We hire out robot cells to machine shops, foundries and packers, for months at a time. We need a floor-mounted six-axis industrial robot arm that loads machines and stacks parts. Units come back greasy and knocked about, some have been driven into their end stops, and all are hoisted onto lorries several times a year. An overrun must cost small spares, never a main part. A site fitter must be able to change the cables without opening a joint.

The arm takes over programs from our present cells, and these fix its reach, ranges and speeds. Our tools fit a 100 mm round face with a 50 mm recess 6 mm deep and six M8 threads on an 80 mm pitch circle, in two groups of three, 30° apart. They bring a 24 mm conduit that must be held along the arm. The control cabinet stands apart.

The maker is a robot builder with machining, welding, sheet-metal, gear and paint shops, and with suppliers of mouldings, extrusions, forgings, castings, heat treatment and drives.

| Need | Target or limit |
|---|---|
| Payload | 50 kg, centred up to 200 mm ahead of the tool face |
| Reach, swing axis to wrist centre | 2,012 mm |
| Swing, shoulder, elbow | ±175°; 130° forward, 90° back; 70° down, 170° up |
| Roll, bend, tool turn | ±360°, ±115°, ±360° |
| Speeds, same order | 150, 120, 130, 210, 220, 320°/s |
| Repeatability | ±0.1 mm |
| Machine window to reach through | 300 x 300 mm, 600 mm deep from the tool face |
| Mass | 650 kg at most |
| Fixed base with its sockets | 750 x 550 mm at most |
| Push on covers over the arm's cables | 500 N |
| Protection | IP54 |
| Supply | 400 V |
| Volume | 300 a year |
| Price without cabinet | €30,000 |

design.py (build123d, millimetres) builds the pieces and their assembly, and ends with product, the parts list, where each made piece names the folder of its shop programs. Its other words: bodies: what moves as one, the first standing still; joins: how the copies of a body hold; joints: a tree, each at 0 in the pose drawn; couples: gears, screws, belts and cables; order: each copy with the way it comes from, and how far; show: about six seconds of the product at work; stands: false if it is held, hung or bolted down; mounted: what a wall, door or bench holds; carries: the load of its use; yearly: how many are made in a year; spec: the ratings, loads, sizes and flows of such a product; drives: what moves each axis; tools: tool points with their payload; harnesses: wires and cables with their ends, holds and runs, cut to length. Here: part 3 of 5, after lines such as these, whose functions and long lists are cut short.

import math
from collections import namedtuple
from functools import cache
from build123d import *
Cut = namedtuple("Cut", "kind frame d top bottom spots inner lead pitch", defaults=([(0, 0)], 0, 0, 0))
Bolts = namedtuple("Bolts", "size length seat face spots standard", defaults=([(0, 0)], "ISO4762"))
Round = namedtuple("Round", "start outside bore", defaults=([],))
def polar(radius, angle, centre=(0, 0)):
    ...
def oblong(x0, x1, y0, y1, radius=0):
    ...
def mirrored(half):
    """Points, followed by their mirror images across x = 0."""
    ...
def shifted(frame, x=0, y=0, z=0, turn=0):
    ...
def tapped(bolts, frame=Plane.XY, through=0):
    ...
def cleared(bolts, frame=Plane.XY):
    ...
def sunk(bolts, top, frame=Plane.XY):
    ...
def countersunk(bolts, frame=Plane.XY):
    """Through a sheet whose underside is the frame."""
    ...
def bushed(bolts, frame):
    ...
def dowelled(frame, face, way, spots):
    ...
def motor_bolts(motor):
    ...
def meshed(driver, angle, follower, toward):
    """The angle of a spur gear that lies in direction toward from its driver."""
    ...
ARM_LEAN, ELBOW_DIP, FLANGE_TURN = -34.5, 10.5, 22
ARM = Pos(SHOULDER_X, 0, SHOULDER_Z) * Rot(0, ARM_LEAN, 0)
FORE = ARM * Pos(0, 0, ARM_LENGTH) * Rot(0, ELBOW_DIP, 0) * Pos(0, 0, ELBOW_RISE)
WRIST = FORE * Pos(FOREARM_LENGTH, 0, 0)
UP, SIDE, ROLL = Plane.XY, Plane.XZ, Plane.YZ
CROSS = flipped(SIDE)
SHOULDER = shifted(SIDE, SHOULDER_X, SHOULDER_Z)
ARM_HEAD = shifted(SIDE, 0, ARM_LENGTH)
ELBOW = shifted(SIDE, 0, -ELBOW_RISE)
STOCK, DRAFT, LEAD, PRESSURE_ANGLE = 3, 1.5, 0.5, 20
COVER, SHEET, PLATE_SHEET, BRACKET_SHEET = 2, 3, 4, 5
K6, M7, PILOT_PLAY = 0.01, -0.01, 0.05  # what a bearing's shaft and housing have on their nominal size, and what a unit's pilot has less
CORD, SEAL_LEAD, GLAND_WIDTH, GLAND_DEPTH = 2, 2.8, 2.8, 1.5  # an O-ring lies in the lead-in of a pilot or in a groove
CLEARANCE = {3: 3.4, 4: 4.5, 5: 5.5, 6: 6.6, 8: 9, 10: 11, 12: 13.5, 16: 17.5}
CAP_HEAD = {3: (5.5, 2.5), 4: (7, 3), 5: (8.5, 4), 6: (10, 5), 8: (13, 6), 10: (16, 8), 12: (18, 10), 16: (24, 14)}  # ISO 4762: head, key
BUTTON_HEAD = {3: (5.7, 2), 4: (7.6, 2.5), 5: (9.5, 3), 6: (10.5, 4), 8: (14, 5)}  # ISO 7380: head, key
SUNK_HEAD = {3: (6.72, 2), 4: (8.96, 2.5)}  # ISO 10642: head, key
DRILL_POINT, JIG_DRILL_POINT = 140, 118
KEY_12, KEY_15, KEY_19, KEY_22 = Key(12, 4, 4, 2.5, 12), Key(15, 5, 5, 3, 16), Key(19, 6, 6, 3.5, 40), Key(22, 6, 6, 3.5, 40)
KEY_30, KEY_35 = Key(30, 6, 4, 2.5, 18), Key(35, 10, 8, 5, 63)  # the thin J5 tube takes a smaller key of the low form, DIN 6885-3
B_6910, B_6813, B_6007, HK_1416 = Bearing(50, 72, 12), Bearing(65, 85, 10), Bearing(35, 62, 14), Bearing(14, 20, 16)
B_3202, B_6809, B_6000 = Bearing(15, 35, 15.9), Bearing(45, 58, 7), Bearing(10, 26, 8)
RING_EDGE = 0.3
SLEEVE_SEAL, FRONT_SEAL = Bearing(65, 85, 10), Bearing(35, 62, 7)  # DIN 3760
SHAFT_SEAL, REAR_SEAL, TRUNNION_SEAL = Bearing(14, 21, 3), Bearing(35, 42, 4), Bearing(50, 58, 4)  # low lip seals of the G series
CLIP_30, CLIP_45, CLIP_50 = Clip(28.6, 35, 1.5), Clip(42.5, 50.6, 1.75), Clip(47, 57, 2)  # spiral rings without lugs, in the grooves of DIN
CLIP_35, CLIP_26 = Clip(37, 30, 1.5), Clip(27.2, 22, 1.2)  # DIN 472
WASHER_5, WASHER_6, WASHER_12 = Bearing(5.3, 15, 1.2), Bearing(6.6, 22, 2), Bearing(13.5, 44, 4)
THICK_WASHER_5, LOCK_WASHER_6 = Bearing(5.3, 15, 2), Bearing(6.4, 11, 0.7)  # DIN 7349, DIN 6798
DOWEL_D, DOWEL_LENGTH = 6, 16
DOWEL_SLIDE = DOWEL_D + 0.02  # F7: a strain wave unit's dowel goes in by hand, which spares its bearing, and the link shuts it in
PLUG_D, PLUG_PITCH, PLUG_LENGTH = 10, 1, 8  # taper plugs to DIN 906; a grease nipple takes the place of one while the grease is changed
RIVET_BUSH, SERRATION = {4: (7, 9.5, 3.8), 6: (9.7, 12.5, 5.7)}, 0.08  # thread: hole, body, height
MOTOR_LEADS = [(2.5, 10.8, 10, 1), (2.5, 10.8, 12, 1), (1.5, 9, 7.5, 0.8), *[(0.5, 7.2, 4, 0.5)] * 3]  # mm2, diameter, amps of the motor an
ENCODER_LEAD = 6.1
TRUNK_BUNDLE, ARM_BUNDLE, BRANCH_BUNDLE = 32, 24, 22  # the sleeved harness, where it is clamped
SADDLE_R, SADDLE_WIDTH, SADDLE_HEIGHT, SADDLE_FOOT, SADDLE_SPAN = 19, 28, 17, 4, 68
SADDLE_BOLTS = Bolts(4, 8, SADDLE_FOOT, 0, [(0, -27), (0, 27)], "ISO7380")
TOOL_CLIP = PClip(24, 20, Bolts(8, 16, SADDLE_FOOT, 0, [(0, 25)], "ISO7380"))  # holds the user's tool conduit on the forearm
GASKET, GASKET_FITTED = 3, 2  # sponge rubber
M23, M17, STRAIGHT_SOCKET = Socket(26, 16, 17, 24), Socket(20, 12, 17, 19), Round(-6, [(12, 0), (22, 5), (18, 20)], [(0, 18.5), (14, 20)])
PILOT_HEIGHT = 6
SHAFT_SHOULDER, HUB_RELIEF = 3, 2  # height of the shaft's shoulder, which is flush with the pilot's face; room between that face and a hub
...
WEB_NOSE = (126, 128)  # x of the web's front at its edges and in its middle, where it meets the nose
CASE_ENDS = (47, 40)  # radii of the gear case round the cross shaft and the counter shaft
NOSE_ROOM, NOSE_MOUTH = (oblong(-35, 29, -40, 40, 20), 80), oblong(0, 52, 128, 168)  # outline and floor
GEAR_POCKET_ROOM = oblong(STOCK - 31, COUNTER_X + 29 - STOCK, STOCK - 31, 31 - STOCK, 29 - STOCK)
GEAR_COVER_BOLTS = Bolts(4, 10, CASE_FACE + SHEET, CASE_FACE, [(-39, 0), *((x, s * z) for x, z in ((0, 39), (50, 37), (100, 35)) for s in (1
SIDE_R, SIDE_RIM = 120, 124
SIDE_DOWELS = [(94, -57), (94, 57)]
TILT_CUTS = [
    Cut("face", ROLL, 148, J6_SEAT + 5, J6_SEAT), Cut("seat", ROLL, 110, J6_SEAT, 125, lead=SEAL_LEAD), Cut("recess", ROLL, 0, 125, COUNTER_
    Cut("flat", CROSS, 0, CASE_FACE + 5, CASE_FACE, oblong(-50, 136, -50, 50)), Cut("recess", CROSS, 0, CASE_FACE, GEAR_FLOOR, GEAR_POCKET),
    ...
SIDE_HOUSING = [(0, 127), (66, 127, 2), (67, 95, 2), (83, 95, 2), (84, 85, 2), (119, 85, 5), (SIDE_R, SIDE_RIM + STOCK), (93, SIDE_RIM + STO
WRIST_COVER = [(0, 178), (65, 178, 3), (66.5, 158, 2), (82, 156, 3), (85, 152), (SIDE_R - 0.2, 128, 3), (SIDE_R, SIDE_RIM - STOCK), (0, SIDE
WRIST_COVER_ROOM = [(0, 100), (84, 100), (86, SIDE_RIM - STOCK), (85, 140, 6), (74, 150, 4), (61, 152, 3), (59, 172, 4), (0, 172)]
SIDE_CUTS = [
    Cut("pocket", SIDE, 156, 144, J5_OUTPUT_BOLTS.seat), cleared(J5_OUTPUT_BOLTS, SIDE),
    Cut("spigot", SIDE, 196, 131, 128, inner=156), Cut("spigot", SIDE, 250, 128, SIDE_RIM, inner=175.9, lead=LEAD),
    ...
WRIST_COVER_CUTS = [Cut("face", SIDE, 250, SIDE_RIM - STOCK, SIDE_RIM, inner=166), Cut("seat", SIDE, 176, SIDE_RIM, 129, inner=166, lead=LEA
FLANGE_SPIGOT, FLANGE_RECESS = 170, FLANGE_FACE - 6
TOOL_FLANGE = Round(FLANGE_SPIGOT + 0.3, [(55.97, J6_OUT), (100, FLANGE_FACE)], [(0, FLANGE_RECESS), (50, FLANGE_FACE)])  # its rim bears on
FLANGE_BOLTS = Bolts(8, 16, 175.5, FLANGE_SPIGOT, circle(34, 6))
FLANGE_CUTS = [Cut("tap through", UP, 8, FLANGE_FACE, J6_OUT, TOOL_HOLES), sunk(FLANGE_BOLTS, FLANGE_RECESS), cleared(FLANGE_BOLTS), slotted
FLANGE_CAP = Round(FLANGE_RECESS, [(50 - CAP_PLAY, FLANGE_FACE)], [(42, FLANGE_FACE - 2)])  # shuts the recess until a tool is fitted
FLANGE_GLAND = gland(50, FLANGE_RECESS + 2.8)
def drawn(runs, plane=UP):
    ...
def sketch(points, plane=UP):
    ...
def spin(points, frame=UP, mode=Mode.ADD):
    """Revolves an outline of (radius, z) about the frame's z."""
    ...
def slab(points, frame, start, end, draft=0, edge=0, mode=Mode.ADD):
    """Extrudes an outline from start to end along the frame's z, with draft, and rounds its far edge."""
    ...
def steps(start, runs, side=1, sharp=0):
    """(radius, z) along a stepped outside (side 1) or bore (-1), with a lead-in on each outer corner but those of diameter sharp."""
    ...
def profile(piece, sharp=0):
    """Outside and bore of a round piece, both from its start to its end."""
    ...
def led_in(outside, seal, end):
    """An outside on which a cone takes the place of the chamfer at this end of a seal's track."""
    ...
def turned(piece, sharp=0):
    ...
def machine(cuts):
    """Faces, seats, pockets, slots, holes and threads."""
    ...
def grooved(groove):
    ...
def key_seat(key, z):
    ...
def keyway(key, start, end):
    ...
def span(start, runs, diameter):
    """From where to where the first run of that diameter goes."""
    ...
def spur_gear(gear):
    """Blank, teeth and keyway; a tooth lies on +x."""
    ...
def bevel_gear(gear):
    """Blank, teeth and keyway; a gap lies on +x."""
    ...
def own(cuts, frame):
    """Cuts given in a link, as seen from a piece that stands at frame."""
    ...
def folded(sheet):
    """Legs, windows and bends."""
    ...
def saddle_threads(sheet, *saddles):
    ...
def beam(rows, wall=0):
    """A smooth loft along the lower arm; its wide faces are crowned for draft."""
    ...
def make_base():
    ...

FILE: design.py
@cache
def lower_arm_skin():
    with BuildPart() as skin:
        beam(ARM_ROWS)
        slab(ARM_NOSE, ROLL, -130, 130, mode=Mode.SUBTRACT)
        beam(ARM_FLARE)
        spin(SHOULDER_HUB, shifted(SIDE, turn=-90))
        spin(ELBOW_HUB, shifted(ARM_HEAD, turn=90))
        for dog, (tip, root) in zip(J2_DOGS, (DOG_SPAN, REAR_DOG_SPAN)):
            slab(dog, SIDE, root, tip, edge=2)
        slab(DOG_HEEL, SIDE, *DOG_HEEL_SPAN, edge=2)
        for outline, root, end in ARM_LUGS:
            slab(outline, ROLL, root, end, DRAFT, 2.5)
        slab(J3_EAR, shifted(ARM_HEAD, turn=J3_EAR_ANGLE - 90), *J3_EAR_SPAN, edge=2)
        for frame, side in J3_STOPS:
            slab([(x, side * y, r) for x, y, r in J3_LUG], frame, J3_LUG_SPAN[0], J3_EAR_SPAN[1] - 4)
    return skin.part


@cache
def lower_arm_room():
    with BuildPart() as room:
        beam([row for row in ARM_ROWS if ARM_HOLLOW[0] <= row[0] <= ARM_HOLLOW[1]], ARM_WALL)
        for window, floor in ARM_WINDOWS:
            slab(window, SIDE, floor, floor + 62)
        for outline, frame in ((SHOULDER_ROOM, SIDE), (SHOULDER_DISH, SIDE), (ELBOW_ROOM, ARM_HEAD), (ELBOW_DISH, ARM_HEAD)):
            spin(outline, frame)
        for spot in DISH_BOSSES:
            spin(DISH_BOSS, shifted(SIDE, *spot), Mode.SUBTRACT)
    return room.part


def make_lower_arm():
    with BuildPart() as arm:
        add(lower_arm_skin())
        add(lower_arm_room(), mode=Mode.SUBTRACT)
        machine(ARM_CUTS + ARM_DRAINS + J3_BUFFER_THREADS)
    return arm.part


@cache
def elbow_housing_skin():
    with BuildPart() as skin:
        slab(HOOD, SIDE, 0, 64, 1.1)
        slab(HOOD, SIDE, 0, -105, 1.1)
        slab(HOOD_EDGE, ROLL, 0, 250, mode=Mode.SUBTRACT)
        slab(SIDE_WEB, SIDE, *SIDE_WEB_SPAN, DRAFT)
        slab(HAUNCH, SIDE, *HAUNCH_SPAN)
        slab(LOBE_BED, SIDE, -LOBE_BED_HALF, LOBE_BED_HALF)
        slab(NECK_RIB, UP, *NECK_RIB_SPAN)
        spin(GEAR_BARREL, shifted(ROLL, turn=90))
        for lobe, angle in ((LOW_LOBE, J4_ANGLE), (SIDE_LOBE, J5_ANGLE), (SIDE_LOBE, J6_ANGLE)):
            spin(lobe, shifted(ROLL, *polar(WRIST_CENTRES, angle), turn=angle + 180))
        spin(ELBOW_DISC, shifted(ELBOW, turn=180))
        for rib, top in WEB_RIBS:
            slab(rib, SIDE, 60, top, DRAFT, 2)
        slab(HOOD_PAD, SIDE, *HOOD_PAD_SPAN, DRAFT, 2)
        slab(BARREL_WEDGE, SIDE, *BARREL_WEDGE_SPAN, DRAFT, 2.5)
        slab(J3_DOG, shifted(ELBOW, turn=J3_DOG_ANGLE), *J3_DOG_SPAN, DRAFT, 3)
        for side in (1, -1):
            slab(POST, SIDE, side * POST_SPAN[0], side * (POST_SPAN[1] + 2), DRAFT)
            slab(CHIN, SIDE, 0, side * CHIN_HALF, DRAFT, 2)
        slab(BRACKET_PAD, SIDE, 62, BRACKET_PAD_FACE + STOCK, DRAFT)
    return skin.part


@cache
def elbow_housing_room():
    with BuildPart() as room:
        spin(GEARBOX_ROOM, shifted(ROLL, turn=90))
        for lobe, angle in ((LOW_LOBE_ROOM, J4_ANGLE), (SIDE_LOBE_ROOM, J5_ANGLE), (SIDE_LOBE_ROOM, J6_ANGLE)):
            spin(lobe, shifted(ROLL, *polar(WRIST_CENTRES, angle), turn=angle + 180))
        spin(ELBOW_DISC_ROOM, ELBOW)
    return room.part


def make_elbow_housing():
    with BuildPart() as housing:
        add(elbow_housing_skin())
        add(elbow_housing_room(), mode=Mode.SUBTRACT)
        machine([*ELBOW_CUTS, J4_ZEROS[0]])
    return housing.part


@cache
def forearm_skin():
    with BuildPart() as rib:
        loft([sketch(mirrored([(FOREARM_RIB_HALF[0], top - 50), (FOREARM_RIB_HALF[1], top - 0.5, 6), (0, top)]), ROLL.offset(x)) for x, top in FOREARM_RIB], ruled=True)
    with BuildPart() as skin:
        spin(FOREARM, shifted(ROLL, turn=45))
        with Locations(*(Rot(90 * k, 0, 0) for k in range(4))):
            add(rib.part)
        fillet(skin.edges(Select.NEW), 4)
        for x, top in FOREARM_PADS:
            for side in (1, -1):
                slab([(x - 36, top - 40), (x + 50, top - 40), (x + 13, top, 6), (x - 13, top, 6)], SIDE, 0, side * PAD_HALF, 3, 3)
        for side in (1, -1):
            slab(KEEL_PAD, SIDE, 0, side * PAD_HALF, 3, 3)
    return skin.part


@cache
def forearm_room():
    with BuildPart() as room:
        spin(FOREARM_ROOM, ROLL)
    return room.part


def make_forearm():
    with BuildPart() as forearm:
        add(forearm_skin())
        add(forearm_room(), mode=Mode.SUBTRACT)
        machine([*FOREARM_CUTS, *PAD_CUTS, J4_ZEROS[1]])
    return forearm.part


@cache
def wrist_housing_skin():
    with BuildPart() as skin:
        spin(WRIST_BARREL, SIDE)
        spin(WRIST_NECK, shifted(ROLL, turn=90))
        fillet(skin.edges(Select.NEW), 3)
    return skin.part


@cache
def wrist_housing_room():
    with BuildPart() as room:
        spin(WRIST_BARREL_ROOM, SIDE)
        spin(WRIST_NECK_ROOM, shifted(ROLL, turn=90))
    return room.part


def make_wrist_housing():
    with BuildPart() as housing:
        add(wrist_housing_skin())
        add(wrist_housing_room(), mode=Mode.SUBTRACT)
        machine([*WRIST_CUTS, *WRIST_PORTS, J5_ZEROS[0]])
    return housing.part


def gear_case_outline(plane):
    with BuildSketch(plane) as outline:
        lean = math.degrees(math.asin((CASE_ENDS[0] - CASE_ENDS[1]) / COUNTER_X))
        a, b, c, d = (polar(r, side * (90 - lean), (x, 0)) for r, x, side in ((CASE_ENDS[0], 0, 1), (CASE_ENDS[0], 0, -1), (CASE_ENDS[1], COUNTER_X, -1), (CASE_ENDS[1], COUNTER_X, 1)))
        add(drawn([(a, (-CASE_ENDS[0], 0), b), (b, None, c), (c, (COUNTER_X + CASE_ENDS[1], 0), d), (d, None, a)]))
    return outline.sketch


@cache
def tilting_body_skin():
    with BuildPart() as skin:
        spin(NOSE, ROLL)
        slab(NOSE_RELIEF, SIDE, -80, 80, mode=Mode.SUBTRACT)
        slab([(40, -80), (WEB_BACK + 2, -80), (WEB_BACK - 1, 0), (WEB_BACK + 2, 80), (40, 80)], SIDE, FLANGE_RELIEF, 80, mode=Mode.SUBTRACT)
        sections = []
        for z, half, (edge, middle) in ((4, WEB_HALF - 1, WEB_NOSE), (WEB_FACE + STOCK, WEB_HALF, (math.sqrt(SIDE_R ** 2 - WEB_HALF ** 2), SIDE_R))):
            a, b, c, d, e = (edge, -half), (edge, half), (WEB_BACK + 2, half), (WEB_BACK, 0), (WEB_BACK + 2, -half)
            sections.append(drawn([(a, (middle, 0), b), (b, None, c), (c, None, d), (d, None, e), (e, None, a)], SIDE.offset(z)))
        loft(sections, ruled=True)
        fillet(skin.edges(Select.NEW).sort_by(Axis.X)[-1], WEB_BLEND)
        extrude(gear_case_outline(CROSS.offset(CASE_INNER)), CASE_FACE + STOCK - CASE_INNER)
        spin([(0, TRUNNION_BOSS[1]), (*TRUNNION_BOSS, 2), (TRUNNION_BOSS[0] + 1, CASE_INNER), (0, CASE_INNER)], CROSS)
    return skin.part


@cache
def tilting_body_room():
    with BuildPart() as room:
        spin(NOSE_MOUTH, ROLL)
        slab(NOSE_ROOM[0], ROLL, J6_SEAT, NOSE_ROOM[1], edge=6)
        slab(GEAR_POCKET_ROOM, CROSS, CASE_FACE + 27, GEAR_FLOOR + STOCK, edge=3)
    return room.part


def make_tilting_body():
    with BuildPart() as body:
        add(tilting_body_skin())
        add(tilting_body_room(), mode=Mode.SUBTRACT)
        machine([*TILT_CUTS, *TILT_PORTS, J6_ZEROS[0]])
    return body.part


@cache
def side_housing_skin():
    with BuildPart() as skin:
        spin(SIDE_HOUSING, shifted(SIDE, turn=180))
    return skin.part


def make_side_housing():
    with BuildPart() as housing:
        add(side_housing_skin())
        machine([*SIDE_CUTS, J5_ZEROS[1]])
    return housing.part


@cache
def wrist_cover_skin():
    with BuildPart() as skin:
        spin(WRIST_COVER, shifted(SIDE, turn=180))
    return skin.part

@cache
def wrist_cover_room():
    with BuildPart() as room:
        spin(WRIST_COVER_ROOM, shifted(SIDE, turn=180))
    return room.part


def make_wrist_cover():
    with BuildPart() as cover:
        add(wrist_cover_skin())
        add(wrist_cover_room(), mode=Mode.SUBTRACT)
        machine(WRIST_COVER_CUTS)
    return cover.part


# ---------------------------------------------------------------- milled and turned pieces

def motor_plate_outline():
    with BuildSketch(ROLL.offset(PLATE_BACK)) as outline:
        Circle(PLATE_R)
        for angle, size in ((J4_ANGLE, PLATE_LOBE[1]), (J5_ANGLE, PLATE_LOBE[0]), (J6_ANGLE, PLATE_LOBE[0])):
            with Locations(polar(WRIST_CENTRES, angle)):
                RectangleRounded(size, size, PLATE_LOBE_CORNER)
        fillet([v for v in outline.vertices() if abs(math.hypot(v.X, v.Y) - PLATE_R) < 0.01], 11)
    return outline.sketch


def make_motor_plate():
    with BuildPart() as plate:
        extrude(motor_plate_outline(), GEARBOX_BACK - PLATE_BACK)
        machine(MOTOR_PLATE_CUTS)
    return plate.part


def make_pinion_quill():
    with BuildPart() as quill:
        turned(PINION_QUILL)
    return quill.part


def bridge_outline():
    (back, front, inner, outer), tip, wing = BRIDGE_POST, -TOOTH_R[0], BRIDGE_HEAD[1] + 8
    side = [(tip, wing, 11), (front, wing + tip - front, 11), (front, outer, 3), (back, outer, 3), (back, inner, 1.5), (BRIDGE_BAR[0], inner - 12, 11)]
    return [*side, *((x, -y, r) for x, y, r in side[::-1])]


def beside(top, bottom, near, far, back=BRIDGE_POST[0] - 16):
    """A step from back to the bridge's front, on each side of its middle."""
    return [Cut("recess", UP, 0, top, bottom, oblong(back, 16 - TOOTH_R[0], *sorted((side * near, side * far)), min(11, (far - near) / 2 - 2))) for side in (1, -1)]


def flanks(angle, top, bottom, width):
    """What is cut away on both sides of a stop tooth that stands at this angle round J1."""
    return [Cut("recess", shifted(UP, turn=angle + side * TOOTH_ANGLE), 0, top, bottom, oblong(TOOTH_R[0] - 14, TOOTH_R[1] + 14, *sorted((0, side * width)), 11)) for side in (1, -1)]


def guide_slots(top, bottom, width):
    return [Cut("recess", UP, 0, top, bottom, oblong(x - width / 2, x + width / 2, y - BRIDGE_STROKE - width / 2, y + BRIDGE_STROKE + width / 2, width / 2 - 1)) for x, y in GUIDE_BOLTS.spots]


BRIDGE_CUTS = [
    *beside(BRIDGE_PADDLE[2], BRIDGE_FOOT, BRIDGE_PADDLE[1], BRIDGE_POST[3] + 6), *beside(BRIDGE_FOOT, BRIDGE_BAR[1], BRIDGE_PADDLE[1], BRIDGE_POST[2]),
    *beside(BRIDGE_FOOT, BRIDGE_BAR[1], BRIDGE_HEAD[1], BRIDGE_POST[3] + 6, BRIDGE_POST[1]),
    *(Cut("recess", shifted(UP, SWIVEL_BUFFER_X, turn=turn), 0, BRIDGE_PADDLE[2], BRIDGE_BAR[1], oblong(BRIDGE_PADDLE[0], 54, -24, 24, 11)) for turn in (0, 180)),
    *beside(TOOTH_TOP, BRIDGE_TOP, BRIDGE_HEAD[1], BRIDGE_POST[3] + 6),
    Cut("recess", UP, 0, TOOTH_TOP, BRIDGE_BAR[2], oblong(BRIDGE_POST[0] - 16, BRIDGE_POST[1], -BRIDGE_POST[2], BRIDGE_POST[2], 11)), *flanks(180, TOOTH_TOP, BRIDGE_HEAD[2], 60),
    *(Cut("recess", shifted(UP, BRIDGE_POST[1], side * BRIDGE_HEAD[0], turn=side * 45), 0, BRIDGE_HEAD[2], BRIDGE_BAR[2], oblong(-12, 66, *sorted((0, side * 32)), 11)) for side in (1, -1)),
    *beside(BRIDGE_TOP, BRIDGE_BAR[2], BRIDGE_HEAD[1], BRIDGE_POST[3] + 6, BRIDGE_POST[1]), *beside(BRIDGE_TOP, BRIDGE_BAR[2], BRIDGE_HEAD[1], BRIDGE_POST[2]),
    *guide_slots(BRIDGE_TOP, GUIDE_BOLTS.seat - 0.1, 20), *guide_slots(GUIDE_BOLTS.seat, BRIDGE_FOOT - LEAD, 12.2)]
PADDLE_THREAD = tapped(BUFFER_BOLT, J1_BUFFER_SEATS[0], through=2 * BRIDGE_PADDLE[1])
SWIVEL_DOG_CUTS = [*flanks(0, DOG_TIP, TURRET_FOOT, DOG_HALF), sunk(DOG_BOLTS, TURRET_FOOT), cleared(DOG_BOLTS)]


def make_stop_bridge():
    with BuildPart() as bridge:
        slab(bridge_outline(), UP, BRIDGE_PADDLE[2], TOOTH_TOP)
        machine([*BRIDGE_CUTS, PADDLE_THREAD])
    return bridge.part


def buffer_profile(buffer):
    """The chamfered rim starts the first fold."""
    hole, r = CLEARANCE[BUFFER_BOLT.size] / 2, buffer.bore / 2
    return steps(0, [(buffer.d, buffer.length)]), [(hole, 0), (hole, BUFFER_BOLT.seat), (r, BUFFER_BOLT.seat), (r, buffer.length - LEAD), (r + LEAD, buffer.length)]


@cache
def crush_cup(buffer):
    with BuildPart() as cup:
        outside, bore = buffer_profile(buffer)
        spin(outside + bore[::-1])
    return cup.part


def make_swivel_buffer():
    return crush_cup(SWIVEL_BUFFER)


def make_shoulder_buffer():
    return crush_cup(SHOULDER_BUFFER)


def make_elbow_buffer():
    return crush_cup(ELBOW_BUFFER)


def make_swivel_dog():
    with BuildPart() as dog:
        slab(DOG_PLATE, UP, DOG_TIP, DOG_TOP)
        machine(SWIVEL_DOG_CUTS)
    return dog.part


def make_bearing_spacer():
    with BuildPart() as spacer:
        with BuildSketch():
            Circle(BEARING_SPACER.outside / 2)
            Circle(BEARING_SPACER.bore / 2, mode=Mode.SUBTRACT)
        extrude(amount=BEARING_SPACER.width)
    return spacer.part


def cable_bush_profile():
    """Its bore ends in a quarter circle."""
    outside, bore = profile(CABLE_BUSH)
    (d, end), flare = CABLE_BUSH.bore[-1], BUSH_FLARE
    return outside, [*bore[:-2], (d / 2, end - flare), (d / 2 + flare, end)]


def make_cable_bush():
    with BuildPart() as bush:
        outside, bore = cable_bush_profile()
        spin([*outside, (bore[-2][0], bore[-1][1], BUSH_FLARE), *bore[-3::-1]])
    return bush.part


CENTRE_TUBE_GROOVE = (CLIP_50.groove, J4_GEAR_BEARING - CLIP_50.width - 0.15, J4_GEAR_BEARING)


def make_centre_tube():
    with BuildPart() as tube:
        turned(CENTRE_TUBE)
        grooved(CENTRE_TUBE_GROOVE)
        grooved(CENTRE_TUBE_GLAND)
        machine([cleared(CENTRE_TUBE_BOLTS)])
    return tube.part


def make_trunnion_ring():
    with BuildPart() as ring:
        turned(TRUNNION_RING)
    return ring.part


def cable_sleeve_profile():
    outside, bore = profile(CABLE_SLEEVE)
    return led_in(outside, SLEEVE_SEAL, outside[-1][1]), SLEEVE_MOUTH + bore[2:]


def make_cable_sleeve():
    with BuildPart() as sleeve:
        outside, bore = cable_sleeve_profile()
        spin(outside + bore[::-1])
        grooved(SLEEVE_GLAND)
        machine([cleared(SLEEVE_BOLTS)])
    return sleeve.part


CENTRE_GEAR_CUTS = [sunk(CENTRE_BOLTS, J1_BEARINGS[1] - 4), cleared(CENTRE_BOLTS)]


def make_centre_gear():
    with BuildPart() as gear:
        spur_gear(CENTRE_GEAR)
        machine(CENTRE_GEAR_CUTS)
    return gear.part


def make_j1_pinion():
    with BuildPart() as pinion:
        spur_gear(J1_PINION)
    return pinion.part


def make_j4_pinion():
    with BuildPart() as pinion:
        spur_gear(J4_PINION)
    return pinion.part


def make_j5_pinion():
    with BuildPart() as pinion:
        spur_gear(J5_PINION)
    return pinion.part


def make_j6_pinion():
    with BuildPart() as pinion:
        spur_gear(J6_PINION)
    return pinion.part


J4_GEAR_CUTS = [sunk(J4_GEAR_BOLTS, J4_GEAR.blank.start), cleared(J4_GEAR_BOLTS)]


def make_j4_gear():
    with BuildPart() as gear:
        spur_gear(J4_GEAR)
        machine(J4_GEAR_CUTS)
    return gear.part


def make_j5_gear():
    with BuildPart() as gear:
        spur_gear(J5_GEAR)
    return gear.part


def make_j6_gear():
    with BuildPart() as gear:
        spur_gear(J6_GEAR)
    return gear.part


def make_wrist_spur_gear():
    with BuildPart() as gear:
        spur_gear(WRIST_SPUR)
    return gear.part


def make_counter_gear():
    with BuildPart() as gear:
        spur_gear(COUNTER_GEAR)
    return gear.part


IDLER_GROOVE = (CLIP_26.groove, IDLER_BEARING + B_6000.width, IDLER_BEARING + B_6000.width + 1.3)
TUBE_GROOVES = [(CLIP_30.groove, TUBE_CLIP - 0.05, TUBE_CLIP + CLIP_30.width + 0.05), THREAD_RELIEF]


def make_idler_gear():
    with BuildPart() as gear:
        spur_gear(IDLER)
        spin(oblong(0, IDLER_GROOVE[0] / 2, *IDLER_GROOVE[1:]), mode=Mode.SUBTRACT)
    return gear.part


def make_idler_pin():
    with BuildPart() as pin:
        turned(IDLER_PIN)
        machine([tapped(IDLER_BOLT)])
    return pin.part


def j5_tube_profile():
    """Behind the steady's seat, and before it, the bore ends in a drill's point."""
    outside, bore = profile(J5_TUBE)
    (stock, floor), (seat, mouth), (clear, _) = J5_TUBE.bore[2:5]
    slope = 0.5 / math.tan(math.radians(DRILL_POINT / 2))
    drilled = [(stock / 2, floor - (seat - stock) * slope), (seat / 2, floor), (seat / 2, mouth - (clear - seat) * slope), (clear / 2, mouth)]
    return led_in(outside, REAR_SEAL, J5_TUBE.outside[0][1]), [*(p for p in bore if p[1] < floor - 1), *drilled, *(p for p in bore if p[1] > mouth + 1)]


def make_j5_tube():
    with BuildPart() as tube:
        outside, bore = j5_tube_profile()
        spin(outside + bore[::-1])
        for groove in TUBE_GROOVES:
            grooved(groove)
        for z in TUBE_KEYS:
            key_seat(KEY_30, z)
    return tube.part


def make_tube_nut():
    with BuildPart() as nut:
        turned(TUBE_NUT)
        machine(NUT_SLOTS)
    return nut.part


def make_j6_shaft():
    with BuildPart() as shaft:
        turned(J6_SHAFT, sharp=HK_1416.bore)
        machine(map(tapped, SHAFT_BOLTS))
        for z in SHAFT_KEYS:
            key_seat(KEY_12, z)
    return shaft.part


def make_j5_bevel_pinion():
    with BuildPart() as pinion:
        bevel_gear(J5_BEVEL_PINION)
    return pinion.part


def make_j5_bevel_wheel():
    with BuildPart() as wheel:
        bevel_gear(J5_BEVEL_WHEEL)
    return wheel.part


def make_mitre_gear():
    with BuildPart() as gear:
        bevel_gear(MITRE_GEAR)
    return gear.part


def make_mitre_shaft():
    with BuildPart() as shaft:
        bevel_gear(MITRE_SHAFT)
        machine([tapped(SPUR_BOLT)])
        key_seat(KEY_15, SPUR_KEY_Z)
    return shaft.part


def make_tool_flange():
    with BuildPart() as flange:
        turned(TOOL_FLANGE)
        machine([*FLANGE_CUTS, J6_ZEROS[1]])
    return flange.part


def make_flange_cap():
    with BuildPart() as cap:
        turned(FLANGE_CAP)
        grooved(FLANGE_GLAND)
    return cap.part


# ---------------------------------------------------------------- sheet pieces

BOX_HOLES = own([cleared(BOX_BOLTS, ROLL), cleared(EARTH_BOLTS, ROLL), tapped(ENTRY_BOLTS, ENTRY_AT, through=SHEET)], BOX.plane)
SHELL_HOLES = [bushed(LID_BOLTS, ROLL), tapped(HATCH_BOLTS, through=SHEET), countersunk(POST_BOLTS, UP.offset(BOX_HIGH))]
LID_AT, HATCH_AT = ROLL.offset(LID_BACK), shifted(UP, HATCH_X, HATCH_Y, HATCH_UNDER)
LID_HOLES = own([cleared(LID_BOLTS, ROLL), bushed(PANEL_BOLTS, ROLL), bushed(BOND_BUSH, ROLL)], LID_AT)
HATCH_HOLES = own([cleared(HATCH_BOLTS)], HATCH_AT)
FOOT_AT = shifted(UP, z=TURRET_TOP, turn=BRACKET_ANGLE)
FOOT_HOLES = own([cleared(FOOT_BOLTS), tapped(BRACKET_BOLTS, through=FOOT_THICK)], FOOT_AT)
TURRET_BRACKET_HOLES = own([cleared(BRACKET_BOLTS), *saddle_threads(TURRET_BRACKET, TURRET_SADDLE), TURRET_TIE_HOLE], TURRET_BRACKET.plane)
LOWER_PLATE_HOLES = own([cleared(LOWER_PLATE_BOLTS, SIDE), *saddle_threads(LOWER_PLATE, TOOL_SADDLES[0], ARM_SADDLES[0])], ALONG_ARM)
UPPER_PLATE_HOLES = own([cleared(UPPER_PLATE_BOLTS, SIDE), *saddle_threads(UPPER_PLATE, TOOL_SADDLES[1]), UPPER_TIE_HOLES], ALONG_ARM)
CABLE_GUARD_HOLES = own([cleared(UPPER_PLATE_BOLTS, SIDE), *saddle_threads(CABLE_GUARD, ARM_SADDLES[1])], ALONG_ARM)
ELBOW_BRACKET_HOLES = own([cleared(ELBOW_BRACKET_BOLTS, ELBOW_BRACKET_AT), *saddle_threads(ELBOW_BRACKET, ELBOW_SADDLE), ELBOW_TIE_HOLE], ELBOW_BRACKET_AT)
SHELF_HOLES = own([cleared(b, SIDE) for b in SHELF_BOLTS + SHELF_STAY_BOLTS], SHELF.plane)
STAY_HOLES = own([cleared(STAY_BOLTS, ROLL), *(bushed(b, SIDE) for b in SHELF_STAY_BOLTS)], STAY.plane)
GEAR_COVER_HOLES = own([cleared(GEAR_COVER_BOLTS)], UP.offset(CASE_FACE))


def make_connector_box():
    with BuildPart() as box:
        folded(BOX)
        machine(BOX_HOLES)
    return box.part


def make_box_shell():
    with BuildPart() as shell:
        folded(SHELL)
        machine(SHELL_HOLES)
    return shell.part


def make_box_lid():
    with BuildPart() as lid:
        with BuildSketch():
            add(sketch(LID))
            with Locations(*((y, PANEL_Z) for y in PANEL_SOCKETS)):
                RectangleRounded(*PANEL_CUTOUT, 2, mode=Mode.SUBTRACT)
        extrude(amount=SHEET)
        machine(LID_HOLES)
    return lid.part


def make_lid_gasket():
    with BuildPart() as gasket:
        slab(LID, UP, 0, GASKET)
        slab(oblong(-BOX_WINDOW[0], *BOX_WINDOW, 6), UP, 0, GASKET, mode=Mode.SUBTRACT)
        machine([cleared(LID_BOLTS._replace(seat=GASKET, face=0))])
    return gasket.part


def make_battery_hatch():
    with BuildPart() as hatch:
        with BuildSketch():
            RectangleRounded(*HATCH, 5)
        extrude(amount=COVER)
        machine(HATCH_HOLES)
    return hatch.part


def make_hatch_gasket():
    with BuildPart() as gasket:
        with BuildSketch():
            RectangleRounded(*HATCH, 5)
            RectangleRounded(*HATCH_OPENING, 3, mode=Mode.SUBTRACT)
        extrude(amount=GASKET)
        machine([cleared(HATCH_BOLTS._replace(seat=GASKET, face=0), shifted(UP, -HATCH_X, -HATCH_Y))])
    return gasket.part


def hub_cover(d, bolts):
    with BuildPart() as cover:
        with BuildSketch():
            Circle((d - COVER_PLAY) / 2)
        extrude(amount=HUB_RIM - HUB_LEDGE)
        machine([countersunk(bolts)])
    return cover.part


def make_shoulder_cover():
    return hub_cover(SHOULDER_COVER_D, SHOULDER_COVER_BOLTS)


def make_elbow_cover():
    return hub_cover(ELBOW_COVER_D, ELBOW_COVER_BOLTS)


def make_encoder_board():
    with BuildPart() as board:
        with BuildSketch():
            Rectangle(*BOARD_SIZE[:2])
            with Locations(*BOARD_HOLES):
                Circle(BOARD_HOLE_D / 2, mode=Mode.SUBTRACT)
            with Locations(*((x, row + y) for row in CELL_ROWS for x, y in HOLDER_PEGS)):
                Circle(PEG_D / 2, mode=Mode.SUBTRACT)
        extrude(amount=BOARD_SIZE[2])
    return board.part


def make_bracket_foot():
    with BuildPart() as foot:
        extrude(sketch(BRACKET_FOOT), FOOT_THICK)
        machine(FOOT_HOLES)
    return foot.part


def make_turret_bracket():
    with BuildPart() as bracket:
        folded(TURRET_BRACKET)
        machine(TURRET_BRACKET_HOLES)
    return bracket.part


def make_lower_cable_plate():
    with BuildPart() as plate:
        folded(LOWER_PLATE)
        machine(LOWER_PLATE_HOLES)
    return plate.part


def make_upper_cable_plate():
    with BuildPart() as plate:
        folded(UPPER_PLATE)
        machine(UPPER_PLATE_HOLES)
    return plate.part


def make_cable_guard():
    with BuildPart() as guard:
        folded(CABLE_GUARD)
        machine(CABLE_GUARD_HOLES)
    return guard.part


def make_elbow_bracket():
    with BuildPart() as bracket:
        folded(ELBOW_BRACKET)
        machine(ELBOW_BRACKET_HOLES)
    return bracket.part


def make_shelf():
    with BuildPart() as shelf:
        folded(SHELF)
        machine(SHELF_HOLES)
    return shelf.part


def make_shelf_stay():
    with BuildPart() as stay:
        folded(STAY)
        machine(STAY_HOLES)
    return stay.part


def make_gear_cover():
    with BuildPart() as cover:
        extrude(gear_case_outline(UP), SHEET)
        machine(GEAR_COVER_HOLES)
    return cover.part


# ---------------------------------------------------------------- bought units

def socket_seats(motor):
    """Where the power and the encoder socket stand, on the motor's +x side."""
    return [Plane((motor.frame / 2, 0, 20 - motor.length), (0, 0, 1), (1, 0, 0)), Plane((motor.cap_d / 2 + 2, 0, -motor.length - motor.cap / 2), (0, 0, 1), (1, 0, 0))]


def socket_bore(socket, seat):
    return Cut("pocket", seat, socket.stem, 0, -9)


def shaft_thread(motor):
    return Cut("tap", UP, motor.end_screw, motor.shaft_end, motor.shaft_end - motor.end_screw - 12)


def motor_key_z(motor):
    return motor.shaft_end - 4 - motor.key.length / 2


def motor_section(motor, z, ribs):
    """A square with its corners relieved for the flange screws."""
    flat = motor.circle / 2 / math.sqrt(2) - motor.bolt
    with BuildSketch(UP.offset(z)) as section:
        RectangleRounded(motor.frame, 2 * flat, 3)
        RectangleRounded(2 * flat, motor.frame, 3)
        if ribs:
            with PolarLocations(motor.frame / 2, 4):
                with Locations(*((0, side * flat * share) for side in (1, -1) for share in (0.35, 0.57, 0.79))):
                    Rectangle(6, flat / 9, mode=Mode.SUBTRACT)
    return section.sketch


def make_stator(motor):
    with BuildPart() as stator:
        with BuildSketch():
            Rectangle(motor.frame, motor.frame)
            Circle(motor.circle / 2 + 1.1 * motor.bolt, mode=Mode.INTERSECT)
        extrude(amount=-motor.flange)
        back = motor.brake - motor.length
        extrude(motor_section(motor, back, True), -back - motor.flange)
        turned(Round(-1, [(motor.pilot - PILOT_PLAY, PILOT_HEIGHT)]))
        spin([(0, back), (motor.frame / 4 + 1, back), (motor.frame / 4 + 1, -22), (motor.key.shaft / 2 + 3.1, -22), (motor.key.shaft / 2 + 3.1, PILOT_HEIGHT), (0, PILOT_HEIGHT)], mode=Mode.SUBTRACT)
        machine([cleared(motor_bolts(motor))])
    return stator.part


def make_rotor(motor):
    journal, back = motor.key.shaft + 2 * SHAFT_SHOULDER, motor.brake - motor.length
    with BuildPart() as rotor:
        turned(Round(-motor.length - 16, [(motor.cap_d / 2, -motor.length - 13), (10, -motor.length), (journal, back - 12), (motor.frame / 2, back - 6),
                                         (journal, back + 4), (motor.frame / 2, -26), (journal, PILOT_HEIGHT), (motor.key.shaft, motor.shaft_end)]))
        key_seat(motor.key, motor_key_z(motor))
        machine([shaft_thread(motor)])
    return rotor.part

def make_brake(motor):
    back = motor.brake - motor.length
    with BuildPart() as brake:
        extrude(motor_section(motor, -motor.length, True), motor.brake)
        if motor is J3_MOTOR:
            d, end, z = RELEASE_SOCKET
            spin([(0, 50), (d / 2 + 4, 50), (d / 2 + 4, 72), (d / 2, 72), (d / 2, end, 3), (0, end)], Plane((0, 0, z), (1, 0, 0), (0, 1, 0)))
        machine([Cut("pocket", UP, motor.frame / 2 + 2, back, back - 13), Cut("pocket", UP, motor.key.shaft + 6.2, back, -motor.length), socket_bore(motor.socket, socket_seats(motor)[0])])
    return brake.part


def make_encoder(motor):
    r, end, seat = motor.cap_d / 2, -motor.length - motor.cap, socket_seats(motor)[1]
    with BuildPart() as encoder:
        spin([(0, end), (r, end, 6), (r, -motor.length), (r - 12, -motor.length), (r - 12, -motor.length - 18), (0, -motor.length - 18)], shifted(UP, turn=90))
        slab(oblong(-12, 12, -12, 12, 3), seat, -6, 0)
        if motor.frame == J2_MOTOR.frame:
            count, pitch, width, depth = CAP_GROOVES
            with BuildSketch(UP.offset(end)):
                with GridLocations(0, pitch, 1, count):
                    Rectangle(motor.cap_d + 2, width)
            extrude(amount=depth, mode=Mode.SUBTRACT)
        machine([socket_bore(M17, seat)])
    return encoder.part


def make_socket(socket):
    """An angled motor socket that turns on its stem; its mouth looks along +x."""
    r = socket.d / 2
    with BuildPart() as body:
        spin([(0, -6), (socket.stem / 2, -6), (socket.stem / 2, 0), (r + 1, 0), (r + 1, socket.height + r + 1, 5), (0, socket.height + r + 1)], shifted(UP, turn=180))
        spin([(0, 0), (r - 1, 0), (r - 1, socket.reach), (r - 3, socket.reach), (r - 3, socket.reach - 1.5), (0, socket.reach - 1.5)], shifted(ROLL, 0, socket.height))
    return body.part


def make_round(piece, cuts=(), key=None, key_z=None):
    """A round part of a bought unit, with a key seat at key_z, or else a keyway."""
    with BuildPart() as part:
        turned(piece if key else piece._replace(outside=[(d - PILOT_PLAY, z) for d, z in piece.outside]))
        machine(cuts)
        if key_z:
            key_seat(key, key_z)
        elif key:
            keyway(key, *span(piece.start, piece.bore, key.shaft))
    return part.part


REDUCER_HOLES = {
    "J1 case": [sunk(J1_CASE_BOLTS, DECK_TOP + 1)._replace(d=19), cleared(J1_CASE_BOLTS)], "J1 input": [tapped(CENTRE_BOLTS)],
    "J1 output": [tapped(J1_OUTPUT_BOLTS), tapped(SLEEVE_BOLTS), dowelled(UP, J1_OUT, 1, J1_DOWEL), Cut("drill", J1_DRAIN_AT, 9, 0, 91)],
    "J2 case": [cleared(J2_CASE_BOLTS)], "J2 output": [tapped(J2_OUTPUT_BOLTS), dowelled(UP, J2_OUTPUT_BOLTS.face, -1, J2_DOWEL)],
    "J3 case": [sunk(J3_CASE_BOLTS, 126), cleared(J3_CASE_BOLTS)], "J3 output": [tapped(J3_OUTPUT_BOLTS), dowelled(UP, J3_OUTPUT_BOLTS.face, -1, J3_DOWEL)],
    "J4 case": [sunk(J4_CASE_BOLTS, 273), cleared(J4_CASE_BOLTS)], "J4 input": [tapped(J4_GEAR_BOLTS, through=8)],
    "J4 output": [sunk(J4_OUTPUT_BOLTS, J4_BACK), cleared(J4_OUTPUT_BOLTS), tapped(CENTRE_TUBE_BOLTS), dowelled(UP, J4_OUT, -1, J4_DOWEL)],
    "J5 case": [cleared(J5_CASE_BOLTS)], "J5 output": [tapped(J5_OUTPUT_BOLTS), dowelled(UP, J5_OUT, -1, J5_DOWEL)._replace(d=DOWEL_SLIDE)], "J5 input": [tapped(J5_INPUT_BOLT)],
    "J6 case": [sunk(J6_CASE_BOLTS, 152), cleared(J6_CASE_BOLTS)], "J6 input": [tapped(J6_INPUT_BOLT)],
    "J6 output": [Cut("seat", UP, 56, J6_OUT, FLANGE_SPIGOT, lead=LEAD), tapped(FLANGE_BOLTS), dowelled(UP, J6_OUT, -1, J6_DOWEL)._replace(d=DOWEL_SLIDE)]}


def make_panel_socket():
    """Bulkhead housing of a heavy-duty connector; the panel's outer face is z = 0."""
    with BuildPart() as housing:
        with BuildSketch():
            RectangleRounded(*PANEL_FLANGE, 4)
            with Locations(*PANEL_HOLES):
                Circle(CLEARANCE[4] / 2, mode=Mode.SUBTRACT)
        extrude(amount=5)
        with BuildSketch():
            RectangleRounded(PANEL_CUTOUT[0] + 7, PANEL_CUTOUT[1] + 7, 5)
        extrude(amount=PANEL_DEPTH[0])
        with BuildSketch():
            RectangleRounded(PANEL_CUTOUT[0] - 2, PANEL_CUTOUT[1] - 2, 2)
        extrude(amount=PANEL_DEPTH[0], mode=Mode.SUBTRACT)
    return housing.part


def make_panel_insert():
    with BuildPart() as insert:
        with BuildSketch(UP.offset(-PANEL_DEPTH[1])):
            RectangleRounded(PANEL_CUTOUT[0] - 2, PANEL_CUTOUT[1] - 2, 2)
        extrude(amount=sum(PANEL_DEPTH) - 8)
        with BuildSketch(UP.offset(PANEL_DEPTH[0] - 8)):
            with GridLocations(7, 7, 4, 10):
                Circle(1.5)
        extrude(amount=-8, mode=Mode.SUBTRACT)
    return insert.part


def make_entry_frame():
    """A split frame that squeezes a slit grommet round each cable; the wall is z = 0."""
    bores = [*zip((lead[1] for lead in MOTOR_LEADS), POWER_GROMMETS), *((ENCODER_LEAD, spot) for spot in ENCODER_GROMMETS)]
    with BuildPart() as frame:
        with BuildSketch():
            RectangleRounded(*ENTRY_SIZE[:2], 5)
        extrude(amount=ENTRY_SIZE[2])
        machine([cleared(ENTRY_BOLTS), *(Cut("pocket", UP, d, ENTRY_SIZE[2], 0, [spot], lead=1) for d, spot in bores)])
    return frame.part


def make_tie_mount():
    """A screw-on cradle for a heavy cable tie; the cable runs along x."""
    with BuildPart() as mount:
        slab(oblong(-SADDLE_WIDTH / 2, SADDLE_WIDTH / 2, -SADDLE_SPAN / 2, SADDLE_SPAN / 2, 4), UP, 0, SADDLE_FOOT)
        slab(oblong(-5, 5, -12, 12), UP, 0, SADDLE_FOOT, mode=Mode.SUBTRACT)
        slab(oblong(-SADDLE_WIDTH / 2, SADDLE_WIDTH / 2, -7, 7), UP, 2, SADDLE_HEIGHT - ARM_BUNDLE / 2)
        machine([cleared(SADDLE_BOLTS)])
    return mount.part


def clip_height(size):
    return size.bore / 2 + SADDLE_FOOT


def make_cable_clip(size):
    """A rubber-lined P-clip; the cable runs along x."""
    with BuildPart() as clip:
        spin(oblong(size.bore / 2, clip_height(size) - 0.2, -size.width / 2 - 1, size.width / 2 + 1), shifted(ROLL, 0, clip_height(size)))
        slab(oblong(-size.width / 2, size.width / 2, 2, size.bolt.spots[0][1] + 7, 1), UP, 0, SADDLE_FOOT)
        machine([cleared(size.bolt)])
    return clip.part


def make_saddle(bore):
    """A saddle clamp whose rubber lining is open at the foot, so that it goes on over the cable; this runs along x."""
    r = SADDLE_R
    with BuildPart() as saddle:
        slab([(-r, 0), (r, 0), (r, SADDLE_HEIGHT + r, r), (-r, SADDLE_HEIGHT + r, r)], ROLL, -SADDLE_WIDTH / 2, SADDLE_WIDTH / 2)
        slab(oblong(-9, 9, -SADDLE_SPAN / 2, SADDLE_SPAN / 2, 4), UP, 0, SADDLE_FOOT)
        slab([(-r - 1.5, 0), (r + 1.5, 0), (r + 1.5, SADDLE_HEIGHT + r + 1.5, r + 1.5), (-r - 1.5, SADDLE_HEIGHT + r + 1.5, r + 1.5)], ROLL, -9, 9)
        slab(oblong(-SADDLE_WIDTH, SADDLE_WIDTH, -0.35 * bore, 0.35 * bore), UP, 0, SADDLE_HEIGHT, mode=Mode.SUBTRACT)
        machine([Cut("pocket", ROLL, bore, SADDLE_WIDTH, -SADDLE_WIDTH, [(0, SADDLE_HEIGHT)]), cleared(SADDLE_BOLTS)])
    return saddle.part


@cache
def make_rivet_bush(size):
    hole, body, height = RIVET_BUSH[size]
    with BuildPart() as bush:
        turned(Round(0, [(hole + SERRATION, SHEET), (body, SHEET + height)], [(size, SHEET + height)]))
    return bush.part


# ---------------------------------------------------------------- standard parts

def hex_socket(across, top, depth):
    with BuildSketch(UP.offset(top)) as hexagon:
        RegularPolygon(across / 2, 6, major_radius=False)
    extrude(hexagon.sketch, -depth, mode=Mode.SUBTRACT)


@cache
def make_sunk_screw(size, length):
    head, key = SUNK_HEAD[size]
    with BuildPart() as screw:
        spin([(0, -length), (size / 2 - LEAD, -length), (size / 2, LEAD - length), (size / 2, (size - head) / 2), (head / 2, 0), (0, 0)])
        hex_socket(key, 0, 0.44 * size)
    return screw.part


@cache
def make_guide_screw():
    with BuildPart() as screw:
        turned(GUIDE_SCREW)
        hex_socket(6, GUIDE_SCREW.outside[-1][1], 5)
    return screw.part


@cache
def make_screw(standard, size, length):
    head, key = (CAP_HEAD if standard == "ISO4762" else BUTTON_HEAD)[size]
    height = size if standard == "ISO4762" else 0.55 * size
    crown = [(head / 2, 0.9 * height), (head / 2 - 0.1 * height, height)] if standard == "ISO4762" else [(head / 2, 0.2 * height), (0.4 * head, 0.7 * height), (0.62 * key, height)]
    with BuildPart() as screw:
        spin([(0, -length), (size / 2 - LEAD, -length), (size / 2, LEAD - length), (size / 2, 0), (head / 2, 0), *crown, (0, height)])
        hex_socket(key, height, 0.55 * height)
    return screw.part


def make_grease_plug():
    with BuildPart() as plug:
        turned(Round(-PLUG_LENGTH, [(PLUG_D, 0)]))
        hex_socket(5, 0, 4)
    return plug.part


def make_dowel():
    with BuildPart() as dowel:
        turned(Round(0, [(DOWEL_D, DOWEL_LENGTH)]))
    return dowel.part


@cache
def make_key(key):
    """Lies in its seat on a shaft along z."""
    with BuildPart() as part:
        with BuildSketch(Plane((key.shaft / 2 - key.depth, 0, 0), (0, 0, 1), (1, 0, 0))):
            SlotOverall(key.length, key.width)
        extrude(amount=key.height)
    return part.part


@cache
def make_ring(size):
    with BuildPart() as ring:
        spin(oblong(size.bore / 2, size.outside / 2, 0, size.width))
    return ring.part


def ball_track(size, land):
    """The groove in which the balls hold a bearing's rings together."""
    depth = 0.05 * (size.outside - size.bore)
    return [(land, size.width / 2 - 2 * depth), (land - depth, size.width / 2, 3 * depth), (land, size.width / 2 + 2 * depth)]


@cache
def make_inner_ring(size):
    r, land = size.bore / 2, size.bore / 2 + 0.16 * (size.outside - size.bore)
    with BuildPart() as ring:
        spin([(r + RING_EDGE, 0), (land, 0), *ball_track(size, land), (land, size.width), (r + RING_EDGE, size.width), (r, size.width - RING_EDGE), (r, RING_EDGE)])
    return ring.part


@cache
def make_outer_ring(size):
    """With the balls and both seals, which stand back from its faces."""
    r, top = size.outside / 2, size.width
    gap, lip = size.bore / 2 + 0.16 * (size.outside - size.bore) + 0.05, r - 0.14 * (size.outside - size.bore)
    with BuildPart() as ring:
        spin([(gap, 0.4), (lip, 0.4), (lip, 0), (r - RING_EDGE, 0), (r, RING_EDGE), (r, top - RING_EDGE), (r - RING_EDGE, top), (lip, top), (lip, top - 0.4), (gap, top - 0.4),
              *ball_track(size, gap)[::-1]])
    return ring.part


def make_seal_ring():
    with BuildPart() as ring:
        turned(Round(0, [(SEAL_RING.outside, SEAL_RING.width)], [(SEAL_RING.bore, SEAL_RING.width)]))
    return ring.part


def make_needle_bush(size):
    """A drawn cup with its needles and both seals; the needles run on the shaft itself."""
    with BuildPart() as bush:
        turned(Round(0, [(size.outside + 0.05, size.width)], [(size.bore + 0.04, size.width)]))
    return bush.part


@cache
def make_lip_seal(size):
    """Its open side, at z = 0, looks toward the grease."""
    wall = min(size.outside / 2 - size.bore / 2, size.width) / 5
    r0, r1, top = size.bore / 2 - 0.15 * wall, size.outside / 2, size.width
    with BuildPart() as seal:
        spin([(r1, 0), (r1, top), (r0 + wall / 2, top), (r0, 1.5 * wall), (r0 + wall / 2, wall), (r0 + 1.5 * wall, wall), (r0 + 1.5 * wall, top - wall), (r1 - wall, top - wall), (r1 - wall, 0)])
    return seal.part


@cache
def make_shim(size):
    with BuildPart() as shim:
        spin(oblong(size.bore / 2 + 0.05, size.outside / 2 - 0.05, 0, size.width))
    return shim.part


@cache
def make_circlip(clip):
    with BuildPart() as ring:
        spin(oblong(min(clip[:2]) / 2, max(clip[:2]) / 2, 0, clip.width))
        slab(oblong(-clip.groove, 0, -2, 2), UP, 0, clip.width, mode=Mode.SUBTRACT)
    return ring.part


@cache
def make_o_ring(bore, cord=CORD):
    with BuildPart() as ring:
        Torus((bore + cord) / 2, cord / 2)
    return ring.part


def make_board_post():
    with BuildPart() as post:
        with BuildSketch():
            RegularPolygon(2.75, 6, major_radius=False)
            Circle(1.5, mode=Mode.SUBTRACT)
        extrude(amount=BOARD_POST)
    return post.part


# ---------------------------------------------------------------- where everything stands

def at(place, z=0, turn=0, flip=False):
    return place * Pos(0, 0, z) * Rot(0, 0, turn) * Rot(180 * flip, 0, 0)


def screws(bolts, *places):
    screw = make_sunk_screw(bolts.size, bolts.length) if bolts.standard == "ISO10642" else make_screw(bolts.standard, bolts.size, bolts.length)
    return [at(place * Pos(*spot), bolts.seat, flip=bolts.seat < bolts.face) * screw for place in places for spot in bolts.spots]


def bushes(bolts, place):
    return [at(place * Pos(*spot), bolts.face, flip=bolts.seat > bolts.face) * make_rivet_bush(bolts.size) for spot in bolts.spots]


def sealed(place, groove):
    return at(place, (groove[1] + groove[2]) / 2) * make_o_ring(groove[0])


J1 = Location()
J2, J3, J4, J5, J6 = SHOULDER.location, FORE * ELBOW.location, FORE * ROLL.location, WRIST * SIDE.location, WRIST * ROLL.location
ARM_J2, ARM_J3, CROSS_AXIS = ARM * SIDE.location, ARM * ARM_HEAD.location, WRIST * CROSS.location
MOTORS = [J1_MOTOR, J2_MOTOR, J3_MOTOR, WRIST_MOTOR, WRIST_MOTOR, WRIST_MOTOR]
MOTOR_AT = [J1_MOTOR_AT.location, J2_MOTOR_AT.location, *(FORE * m.location for m in (J3_MOTOR_AT, J4_MOTOR_AT, J5_MOTOR_AT, J6_MOTOR_AT))]

# Each gear is turned so that it meshes
J1_ROTOR = at(Pos(*polar(J1_CENTRES, J1_MOTOR_ANGLE)), TURRET_TOP, meshed(CENTRE_GEAR, 0, J1_PINION, J1_MOTOR_ANGLE), flip=True)
REAR_STAGES = [(J4_GEAR, J4_PINION, J4_ANGLE), (J5_GEAR, J5_PINION, J5_ANGLE), (J6_GEAR, J6_PINION, J6_ANGLE)]
WRIST_ROTORS = [at(J4 * Pos(*polar(WRIST_CENTRES, angle)), PLATE_BACK, meshed(gear, 0, pinion, angle)) for gear, pinion, angle in REAR_STAGES]
SHAFT_APEX = at(J6, flip=True)
J5_INPUT = at(J5, turn=180 / J5_BEVEL_WHEEL.teeth)
CROSS_TURN = 180 / MITRE_GEAR.teeth
IDLER_TURN = meshed(WRIST_SPUR, CROSS_TURN, IDLER, 0)
COUNTER_TURN = meshed(IDLER, IDLER_TURN, COUNTER_GEAR, 0)
MITRE_SHAFTS = [at(CROSS_AXIS, turn=CROSS_TURN), at(WRIST * COUNTER.location, turn=COUNTER_TURN)]
IDLER_AXIS = at(WRIST * IDLER_AT.location, turn=IDLER_TURN)
J6_INPUT, J6_OUTPUT = at(J6, turn=CROSS_TURN - COUNTER_TURN), at(J6, turn=FLANGE_TURN)
MITRE_GEARS = [SHAFT_APEX, at(J6_INPUT, COUNTER_X)]

SOCKET_TURNS = [(180, 180), (90, 0), (90, 90), (0, 0), (90, 90), (-25, -45)]
POWER_SOCKETS, ENCODER_SOCKETS = ([at(place * socket_seats(motor)[k].location, turn=turns[k]) for motor, place, turns in zip(MOTORS, MOTOR_AT, SOCKET_TURNS)] for k in (0, 1))
PANELS = [at(ROLL.location * Pos(y, PANEL_Z), LID_BACK, flip=True) for y in PANEL_SOCKETS]
SADDLES, SMALL_SADDLE = [TURRET_SADDLE.location, *(ARM * s.location for s in ARM_SADDLES + TOOL_SADDLES), FORE * ELBOW_SADDLE.location], FORE * PLATE_SADDLE.location
TOOL_CLIPS = [FORE * seat.location for seat in TOOL_CLIP_SEATS]
BUFFERS = {kind: [link * seat.location for seat in seats] for kind, link, seats in (("Shoulder", J1, J2_BUFFER_SEATS), ("Elbow", ARM, J3_BUFFER_SEATS), ("Swivel", J1, J1_BUFFER_SEATS))}
BUFFER_PLACES = [place for places in BUFFERS.values() for place in places]
PLUGS = [at(link * cut.frame.location * Pos(*spot), cut.top + math.copysign(LEAD, cut.bottom - cut.top), flip=cut.top < cut.bottom)
         for link, cuts in ((J1, [J1_PLUG_THREADS, *TURRET_CUTS]), (FORE, MOTOR_PLATE_CUTS + ELBOW_CUTS), (WRIST, WRIST_PORTS + TILT_PORTS), (ARM, ARM_CUTS), (J1, [J1_DRAIN]))
         for cut in cuts if cut.pitch for spot in cut.spots]
DOWELS = [at(place * Pos(*spot), face - DOWEL_LENGTH / 2) for place, face, spots in (
    (J4, GEARBOX_BACK, PLATE_DOWELS), (J4, WRIST_JOINT, WRIST_DOWEL), (J5, WEB_FACE, SIDE_DOWELS), (J1, J1_OUT, J1_DOWEL), (ARM_J2, J2_OUTPUT_BOLTS.face, J2_DOWEL),
    (ARM_J3, J3_OUTPUT_BOLTS.face, J3_DOWEL), (J4, J4_OUT, J4_DOWEL), (J5, J5_OUT, J5_DOWEL), (J6_OUTPUT, J6_OUT, J6_DOWEL)) for spot in spots]
J1_PINION_STEP = J1_PINION.blank.bore[0][1]
J1_PINION_BOLT = Bolts(12, 25, J1_PINION_STEP + WASHER_12.width, J1_MOTOR.shaft_end)
PINION_BOLT = Bolts(6, 16, PINION_STEP + WASHER_6.width, WRIST_MOTOR.shaft_end)

if __name__ == "__main__":
    wrist_stator, wrist_rotor, wrist_brake, wrist_encoder = (make(WRIST_MOTOR) for make in (make_stator, make_rotor, make_brake, make_encoder))
    large_socket, small_socket, straight_socket = make_socket(M23), make_socket(M17), make_round(STRAIGHT_SOCKET)
    panel_socket, panel_insert = make_panel_socket(), make_panel_insert()
    mitre_gear, mitre_shaft = make_mitre_gear(), make_mitre_shaft()
    saddle, tool_clip, grease_plug, dowel, board_post = make_saddle(ARM_BUNDLE), make_cable_clip(TOOL_CLIP), make_grease_plug(), make_dowel(), make_board_post()
    assembly = Compound(children=[
        J1 * make_base(),  # Base-1
        J1 * make_stop_bridge(),  # Stop bridge-1
        *[Pos(*spot, BRIDGE_FOOT) * make_guide_screw() for spot in GUIDE_BOLTS.spots],  # Bridge screw
        *[place * make_swivel_buffer() for place in BUFFERS["Swivel"]],  # Swivel buffer
        BOX.plane.location * make_connector_box(),  # Connector box-1
        J1 * make_box_shell(),  # Box shell-1
        *screws(BOX_BOLTS, ROLL.location),  # Box screw
        *screws(EARTH_BOLTS, ROLL.location),  # Earth screw
        *screws(BOND_BOLT, ROLL.location),  # Bond screw
        *bushes(BOND_BUSH, ROLL.location),  # Bond bush
        *[at(ROLL.location * Pos(*spot), b.seat, flip=b.seat > b.face) * make_ring(LOCK_WASHER_6) for b in (EARTH_BOLTS, BOND_BOLT) for spot in b.spots],  # Earth lock washer
        ENTRY_AT.location * make_entry_frame(),  # Entry frame-1
        *screws(ENTRY_BOLTS, ENTRY_AT.location),  # Entry screw
        at(ROLL.location, (SHELL_BACK + LID_FACE - GASKET) / 2) * make_lid_gasket(),  # Lid gasket-1
        LID_AT.location * make_box_lid(),  # Box lid-1
        *screws(LID_BOLTS, ROLL.location),  # Lid screw
        *bushes(LID_BOLTS, ROLL.location),  # Lid bush
        *[place * panel_socket for place in PANELS],  # Panel socket
        *[place * panel_insert for place in PANELS],  # Panel insert
        *screws(PANEL_BOLTS, ROLL.location),  # Panel screw
        *bushes(PANEL_BOLTS, ROLL.location),  # Panel bush
        at(HATCH_AT.location, -(GASKET + GASKET_FITTED) / 2) * make_hatch_gasket(),  # Hatch gasket-1
        HATCH_AT.location * make_battery_hatch(),  # Battery hatch-1
        *screws(HATCH_BOLTS, J1),  # Hatch screw
        BOARD_AT.location * make_encoder_board(),  # Encoder board-1
        *[BOARD_AT.location * Pos(*spot, -BOARD_POST) * board_post for spot in BOARD_HOLES],  # Board post
        *screws(BOARD_BOLTS, BOARD_AT.location),  # Board screw
        *screws(POST_BOLTS, J1),  # Post screw

        J1 * make_round(J1_REDUCER.case, REDUCER_HOLES["J1 case"]),  # J1 reducer case-1
        J1 * make_round(J1_REDUCER.output, REDUCER_HOLES["J1 output"]),  # J1 reducer output-1
